We sinter pressed carbide rods, the blanks for drills and end mills, in vacuum furnaces. On flat shelves they roll together and bend, so we need a sintering boat: a reusable carrier on which a layer of rods lies through dewaxing and sintering.

1. Quantity: 2,000 identical boats a year, in lots of 100 to 200.
2. Rods: 7 to 13 mm in diameter as pressed and up to 120 mm long, all in the same boat. It takes at least 18 of any size, supported over their full length. The largest rod weighs about 120 g.
3. Rods soften and shrink by up to 25% in diameter and length. They must stay located throughout, with at least 0.8 mm between neighbours, and come out straight within 0.1 mm.
4. Wax vapour must also escape from beneath. We want at least 5 mm² of open passage under every rod, at every size.
5. Space: each boat stands on a flat graphite shelf, in a bay of 330 x 140 mm with 35 mm of height, rods included. When hot, keep 10 mm free at each end of the bay and 5 mm along each side.
6. Handling: at most 1.5 kg empty. One operator carries it full, by its ends. Stress must stay below a tenth of the material's strength.
7. Environment: 20 to 1,500 °C, held for an hour, in vacuum (about 0.05 mbar) or argon, with wax and cobalt vapour. No oil residue and no trapped gas.
8. Life: at least 25 runs. Worn faces must allow two recuts of 0.5 mm. We apply our own barrier coating, so supply the boat bare.
9. Maker: a machine shop for furnace parts, with three-axis mills set up for dry cutting. It has no press or furnace of its own.

**Design reasoning**

**What the rod does in the furnace**

The rod decides most of this. It goes in at 7 to 13 mm, turns soft, and can lose a quarter of its diameter. The smallest rod I have to hold is therefore 7 x 0.75 = 5.25 mm, and the largest is 13 mm. Whatever it lies on must keep it located over that whole range and must itself be straight, because a soft rod copies its support.

A round-bottomed groove fits one diameter only. Cut for 13 mm, it holds a 7 mm rod on a single line and lets it wander sideways. A vee holds any diameter on two lines, and a shrinking rod simply sinks between the flanks. A 13 mm rod that shrinks to 9.75 mm drops by 1.63 x 1.41 = 2.3 mm and stays centred.

I compare three vee angles. At 60° each flank carries the full weight of the rod, and a 13 mm rod touches 5.6 mm from the middle of the groove, almost at the edge of a 12 mm mouth. At 120° the shrunk 5.25 mm rod touches only 1.3 mm from the middle, which leaves little width for a vent below it. At 90° each flank carries 0.71 of the weight, and the contact lines run from 1.9 mm out (5.25 mm rod) to 4.6 mm out (13 mm rod). I take 90°, which is also a stock cutter angle.

**Letting the wax out from below**

A plain 90° vee leaves 0.215 r² of open area under a rod. For the 5.25 mm rod that is 1.5 mm², and 5 mm² is asked. So I cut a slot down the root of each vee, 3 mm wide and 7 mm deep from the ridge tops. It adds 5.25 mm² below the vee, which makes 6.7 mm² at the worst size.

A 2 mm slot of the same depth would give only 4.5 mm². A 5 mm slot would reach 2.5 mm out from the middle, and the shrunk small rod would fall off the flanks onto the slot's corners. With 3 mm the flanks start 1.5 mm out, so every rod down to 4.3 mm still lies on them. The slot also takes dust and loose coating, which would otherwise lift the rod.

Both ends of every groove stay open. End walls would stop rods from sliding out, but they would block the vapour and stop the cutter from running through. The price is that only friction holds a rod lengthwise.

**How many rods, and which way round**

A pitch of 14 mm leaves 1 mm between 13 mm rods. The vee mouth is 12 mm, so a flat ridge 2 mm wide stands between grooves. Letting the vees meet in a sharp crest would gain nothing, since the largest rod touches 1.4 mm inside the mouth, and a feather edge would chip.

Laying the rods along the bay puts two end to end in each groove. Hot, 130 mm of the bay's width is usable. Nine grooves with 3 mm end ridges need 130 mm cold and about 131 mm hot, so eight fit, for 16 rods. Trimming the end ridges would just reach 18, with nothing to spare.

Laying them across the bay gives 310 mm of usable length. Twenty-one grooves take 20 x 14 + 12 + 2 x 3 = 298 mm, or about 300 mm at 1,500 °C. A 22nd would need 314 mm hot, or end ridges under 1 mm wide, which would chip. I take 21 grooves. The width is 125 mm, which leaves 2.5 mm beyond each end of a 120 mm rod.

**Material**

At this volume of about 0.71 litres, molybdenum would weigh over 7 kg and dense alumina about 2.8 kg. Graphite weighs about 1.28 kg, keeps its strength at 1,500 °C in vacuum, and matches the shelf. I specify a fine-grain isostatic grade, because the 2 mm ridges must survive cutting and handling. It has at least 40 MPa in bending and at most 800 ppm of ash, bought as block with a certificate. In air it burns above about 450 °C, so the furnace must be cool before it is opened.

**How thick**

The full load is 21 x 0.12 kg, about 25 N, plus 12.6 N for the boat. Carried by its ends, it is a beam with a bending moment of 37.6 x 298 / 8 = 1,400 N·mm. The weakest section is under the middle slot. A 10 mm plate would have 3 mm left there and reach about 5.9 MPa, over the 4 MPa allowed.

I choose 22 mm, which leaves 15 mm under the slots. The section modulus is 125 x 15² / 6 = 4,690 mm³ and the stress 0.3 MPa. Strength alone doesn't need that much. The rest is my judgement: it gives stock for recutting, stiffness in the vice, and something in hand against knocks, which I can't calculate well. The limit from above is mass and height. At about 25 mm the boat would reach both 1.5 kg and, with 13 mm rods on it, 35 mm.

**Cutting it dry, in two holdings**

Pressing to shape is out: the shop has no press or furnace, and pressed graphite would not hold these sizes through baking. Every boat is milled from a sawn block. That asks for a plain rectangle with square sides for the jaws, and for grooves that are all open and reached from above.

First the underside is faced and half the height of the outline milled. The boat is then turned over onto that face, and everything else is cut in one holding, so the flanks agree with each other and with the underside. A 3 mm end mill cuts the slots first. The vee would come to a point 6 mm down, 1 mm above the slot floor, so the tip of the vee cutter, which has almost no cutting speed, runs in air. One stroke then finishes both flanks of a groove.

I hold each flank flat within 0.05 mm and in place within 0.05 mm, and the underside flat within 0.1 mm. The ridge tops and the outline are general sizes. The plate's outer edges and corners get a 0.5 mm chamfer against chipping, which leaves 2.5 mm of flat on the end ridges. No coolant is used, since it would soak into the pores, and the dust is vacuumed off.

**In use**

There is nothing to assemble and no bought part besides the block. The user bakes the boat out empty, coats the flanks, lays in the rods, sets the boat on its shelf, sinters, unloads and brushes out the slots.

**Check against the brief**

1. Quantity: to be tested. At an estimated 13 minutes of milling each, 2,000 boats take about 430 hours a year on one mill.
2. Rods: met. 21 of any size from 7 to 13 mm, supported over 120 mm.
3. Location: met across the groove, on two flanks down to 4.3 mm; not met lengthwise, where only friction holds a rod, so it depends on carrying the boat level. Gap: met, 1 mm nominal. With neighbouring vees each 0.07 mm off towards each other it is still 0.86 mm. Straightness: to be tested. Two flanks at their limits can bend a rod by 0.05 x 1.41 = 0.07 mm, before any effect of the coating.
4. Vapour passage: met, 6.7 mm² at the worst size with clean slots.
5. Space: met. Hot, 15 mm is free at each end and 7 mm along each side. The height with 13 mm rods is 31.7 mm.
6. Mass: met, about 1.28 kg. Stress: met, 0.3 MPa nominal against 4 MPa, which leaves ample room for the sharp corners of the slots.
7. Environment: met by the material in vacuum or argon. There are no blind holes, and no oil is used.
8. Life: to be tested; I estimate 30 runs or more. Recuts: met. Taking 0.5 mm off the flanks means cutting ridges, slots and vees 0.5 x 1.41 = 0.71 mm deeper; doing so twice leaves 13.6 mm under the slots.
9. Maker: met, with three-axis dry milling only.

One weak spot I can't accept: a tilted boat can lose its rods through the open ends, onto the operator's feet, and as it stands it must be carried within about 5° of level. The model that follows has no stop there yet; before release, the groove ends need one that still lets the vapour out and the cutter run through, for recuts too. How to hold it has to be worked out, because there is little room: even a boat widened to 129 mm, just under 130 mm hot, has only 4.5 mm beyond each end of a 120 mm rod. A stop that lifts out for recuts has to fit in there, with graphite walls round it that are thick enough not to chip.

I accept two other weak spots. One pitch for all sizes leaves half the room empty with 7 mm rods. The ridges are brittle and will chip if knocked, so the flanks need a look after each run.

design.py (build123d, millimetres) builds the pieces and their assembly, and ends with product, the parts list, where each made piece names the folder of its shop programs. Its other words: bodies: what moves as one, the first standing still; order: each copy with the way it comes from, and how far; carries: the load of its use; yearly: how many are made in a year; spec: the ratings, loads, sizes and flows of such a product; tolerances: datums, sizes and fits that matter, by piece.

FILE: design.py
"""V-groove graphite boat: keeps carbide rods straight and apart in a vacuum sintering furnace."""
from math import cos, radians, sin, tan

from build123d import *


WIDTH = 125  # along the grooves
THICKNESS = 22
GROOVES = 21
PITCH = 14
VEE_ANGLE = 90
MOUTH = 12  # of a vee, between the ridge tops
END_RIDGE = 3
SLOT_WIDTH = 3
SLOT_DEPTH = 7  # from the ridge tops
EDGE_BREAK = 0.5  # against chipping
UNDERSIDE_FLAT = 0.1
FLANK_FLAT = 0.05  # and so straight, over the whole groove
ROD = 10  # nominal green rod
GRADE = "fine-grain isostatic graphite, 40 MPa min. in bending, ash 800 ppm max."

SPAN = (GROOVES - 1) * PITCH  # first groove to last
LENGTH = SPAN + MOUTH + 2 * END_RIDGE
HALF_VEE = radians(VEE_ANGLE / 2)
FLANK_SLOPE = tan(HALF_VEE)
VEE_DEPTH = MOUTH / 2 / FLANK_SLOPE  # to where the flanks would meet
SEAT_X = ROD / 2 * cos(HALF_VEE)  # from a groove's middle to the lines that a rod lies on
SEAT_Z = THICKNESS - VEE_DEPTH + SEAT_X / FLANK_SLOPE


def make_boat():
    with BuildPart() as boat:
        # Plate; it lies on the furnace shelf with a plain, flat underside
        with BuildSketch() as outline:
            Rectangle(LENGTH, WIDTH)
            chamfer(outline.vertices(), EDGE_BREAK)
        extrude(amount=THICKNESS)
        chamfer(boat.edges().filter_by(Plane.XY), EDGE_BREAK)

        # A vee for each rod, with a root slot that vents wax vapour and takes dust
        with BuildSketch(Plane.XZ):
            with Locations((0, THICKNESS)), GridLocations(PITCH, 0, GROOVES, 1):
                Polygon((-MOUTH / 2, 0), (0, -VEE_DEPTH), (MOUTH / 2, 0), align=None)
                Rectangle(SLOT_WIDTH, SLOT_DEPTH, align=(Align.CENTER, Align.MAX))
        extrude(amount=WIDTH / 2, both=True, mode=Mode.SUBTRACT)
    return boat.part


if __name__ == "__main__":
    assembly = Compound(children=[
        Location((0, 0, 0)) * make_boat(),  # Boat-1
    ])

product = {
    "name": "V-groove graphite sintering boat",
    "yearly": 2000,
    # Sold bare: the user coats the flanks against sticking and carbon uptake
    "pieces": {"Boat": {"folder": "boat", "material": "graphite", "finish": "dark grey graphite"}},
    "bodies": {"boat": ["Boat-1"]},
    "order": [{"put": ["Boat-1"]}],
    "carries": [{"on": ["Boat-1"], "newtons": 25}],  # a green rod of 13 x 120 in every groove
    # A hot rod takes the shape of its groove, so the underside and every flank are held close;
    # the ridge tops, and the place of the row of grooves between the ends, are general sizes
    "tolerances": {"Boat": {
        "general": "ISO 2768-mK",
        "datums": [[0, 0, 0]],
        "features": [
            {"at": [0, 0, 0], "place": UNDERSIDE_FLAT / 2, "flatness": UNDERSIDE_FLAT},  # underside
            *[{"at": [n * PITCH - SPAN / 2 + side * SEAT_X, 0, SEAT_Z],
               "place": 0.05, "flatness": FLANK_FLAT, "ra": 1.6}
              for n in range(GROOVES) for side in (-1, 1)],  # flanks
        ],
    }},
    "spec": {
        "size": [LENGTH, WIDTH, THICKNESS],
        "grams": 1280,
        # No standard covers these faces: they are cut to suit the furnace and the rods
        "mates": [["Boat-1", "furnace shelf", [0, 0, 0], [0, 0, -1]],
                  # A rod lies along Y on both flanks; all grooves are like the middle one
                  *[["Boat-1", "carbide rods", [side * SEAT_X, 0, SEAT_Z], [-side * cos(HALF_VEE), 0, sin(HALF_VEE)]]
                    for side in (-1, 1)]],
        "vacuum": ["Boat-1"],  # it lies wholly inside the vacuum and seals nothing
        "mbar": 0.05,
        "wetted": ["Boat-1"],  # by gas and vapour only
        "meets": ["argon", "wax vapour", "cobalt vapour"],
        "use": "vacuum furnace",
        "celsius": [20, 1500],  # in vacuum or argon; 450 at most in air
        "range_c": [20, 1500],
        "bake_c": 1500,
    },
}
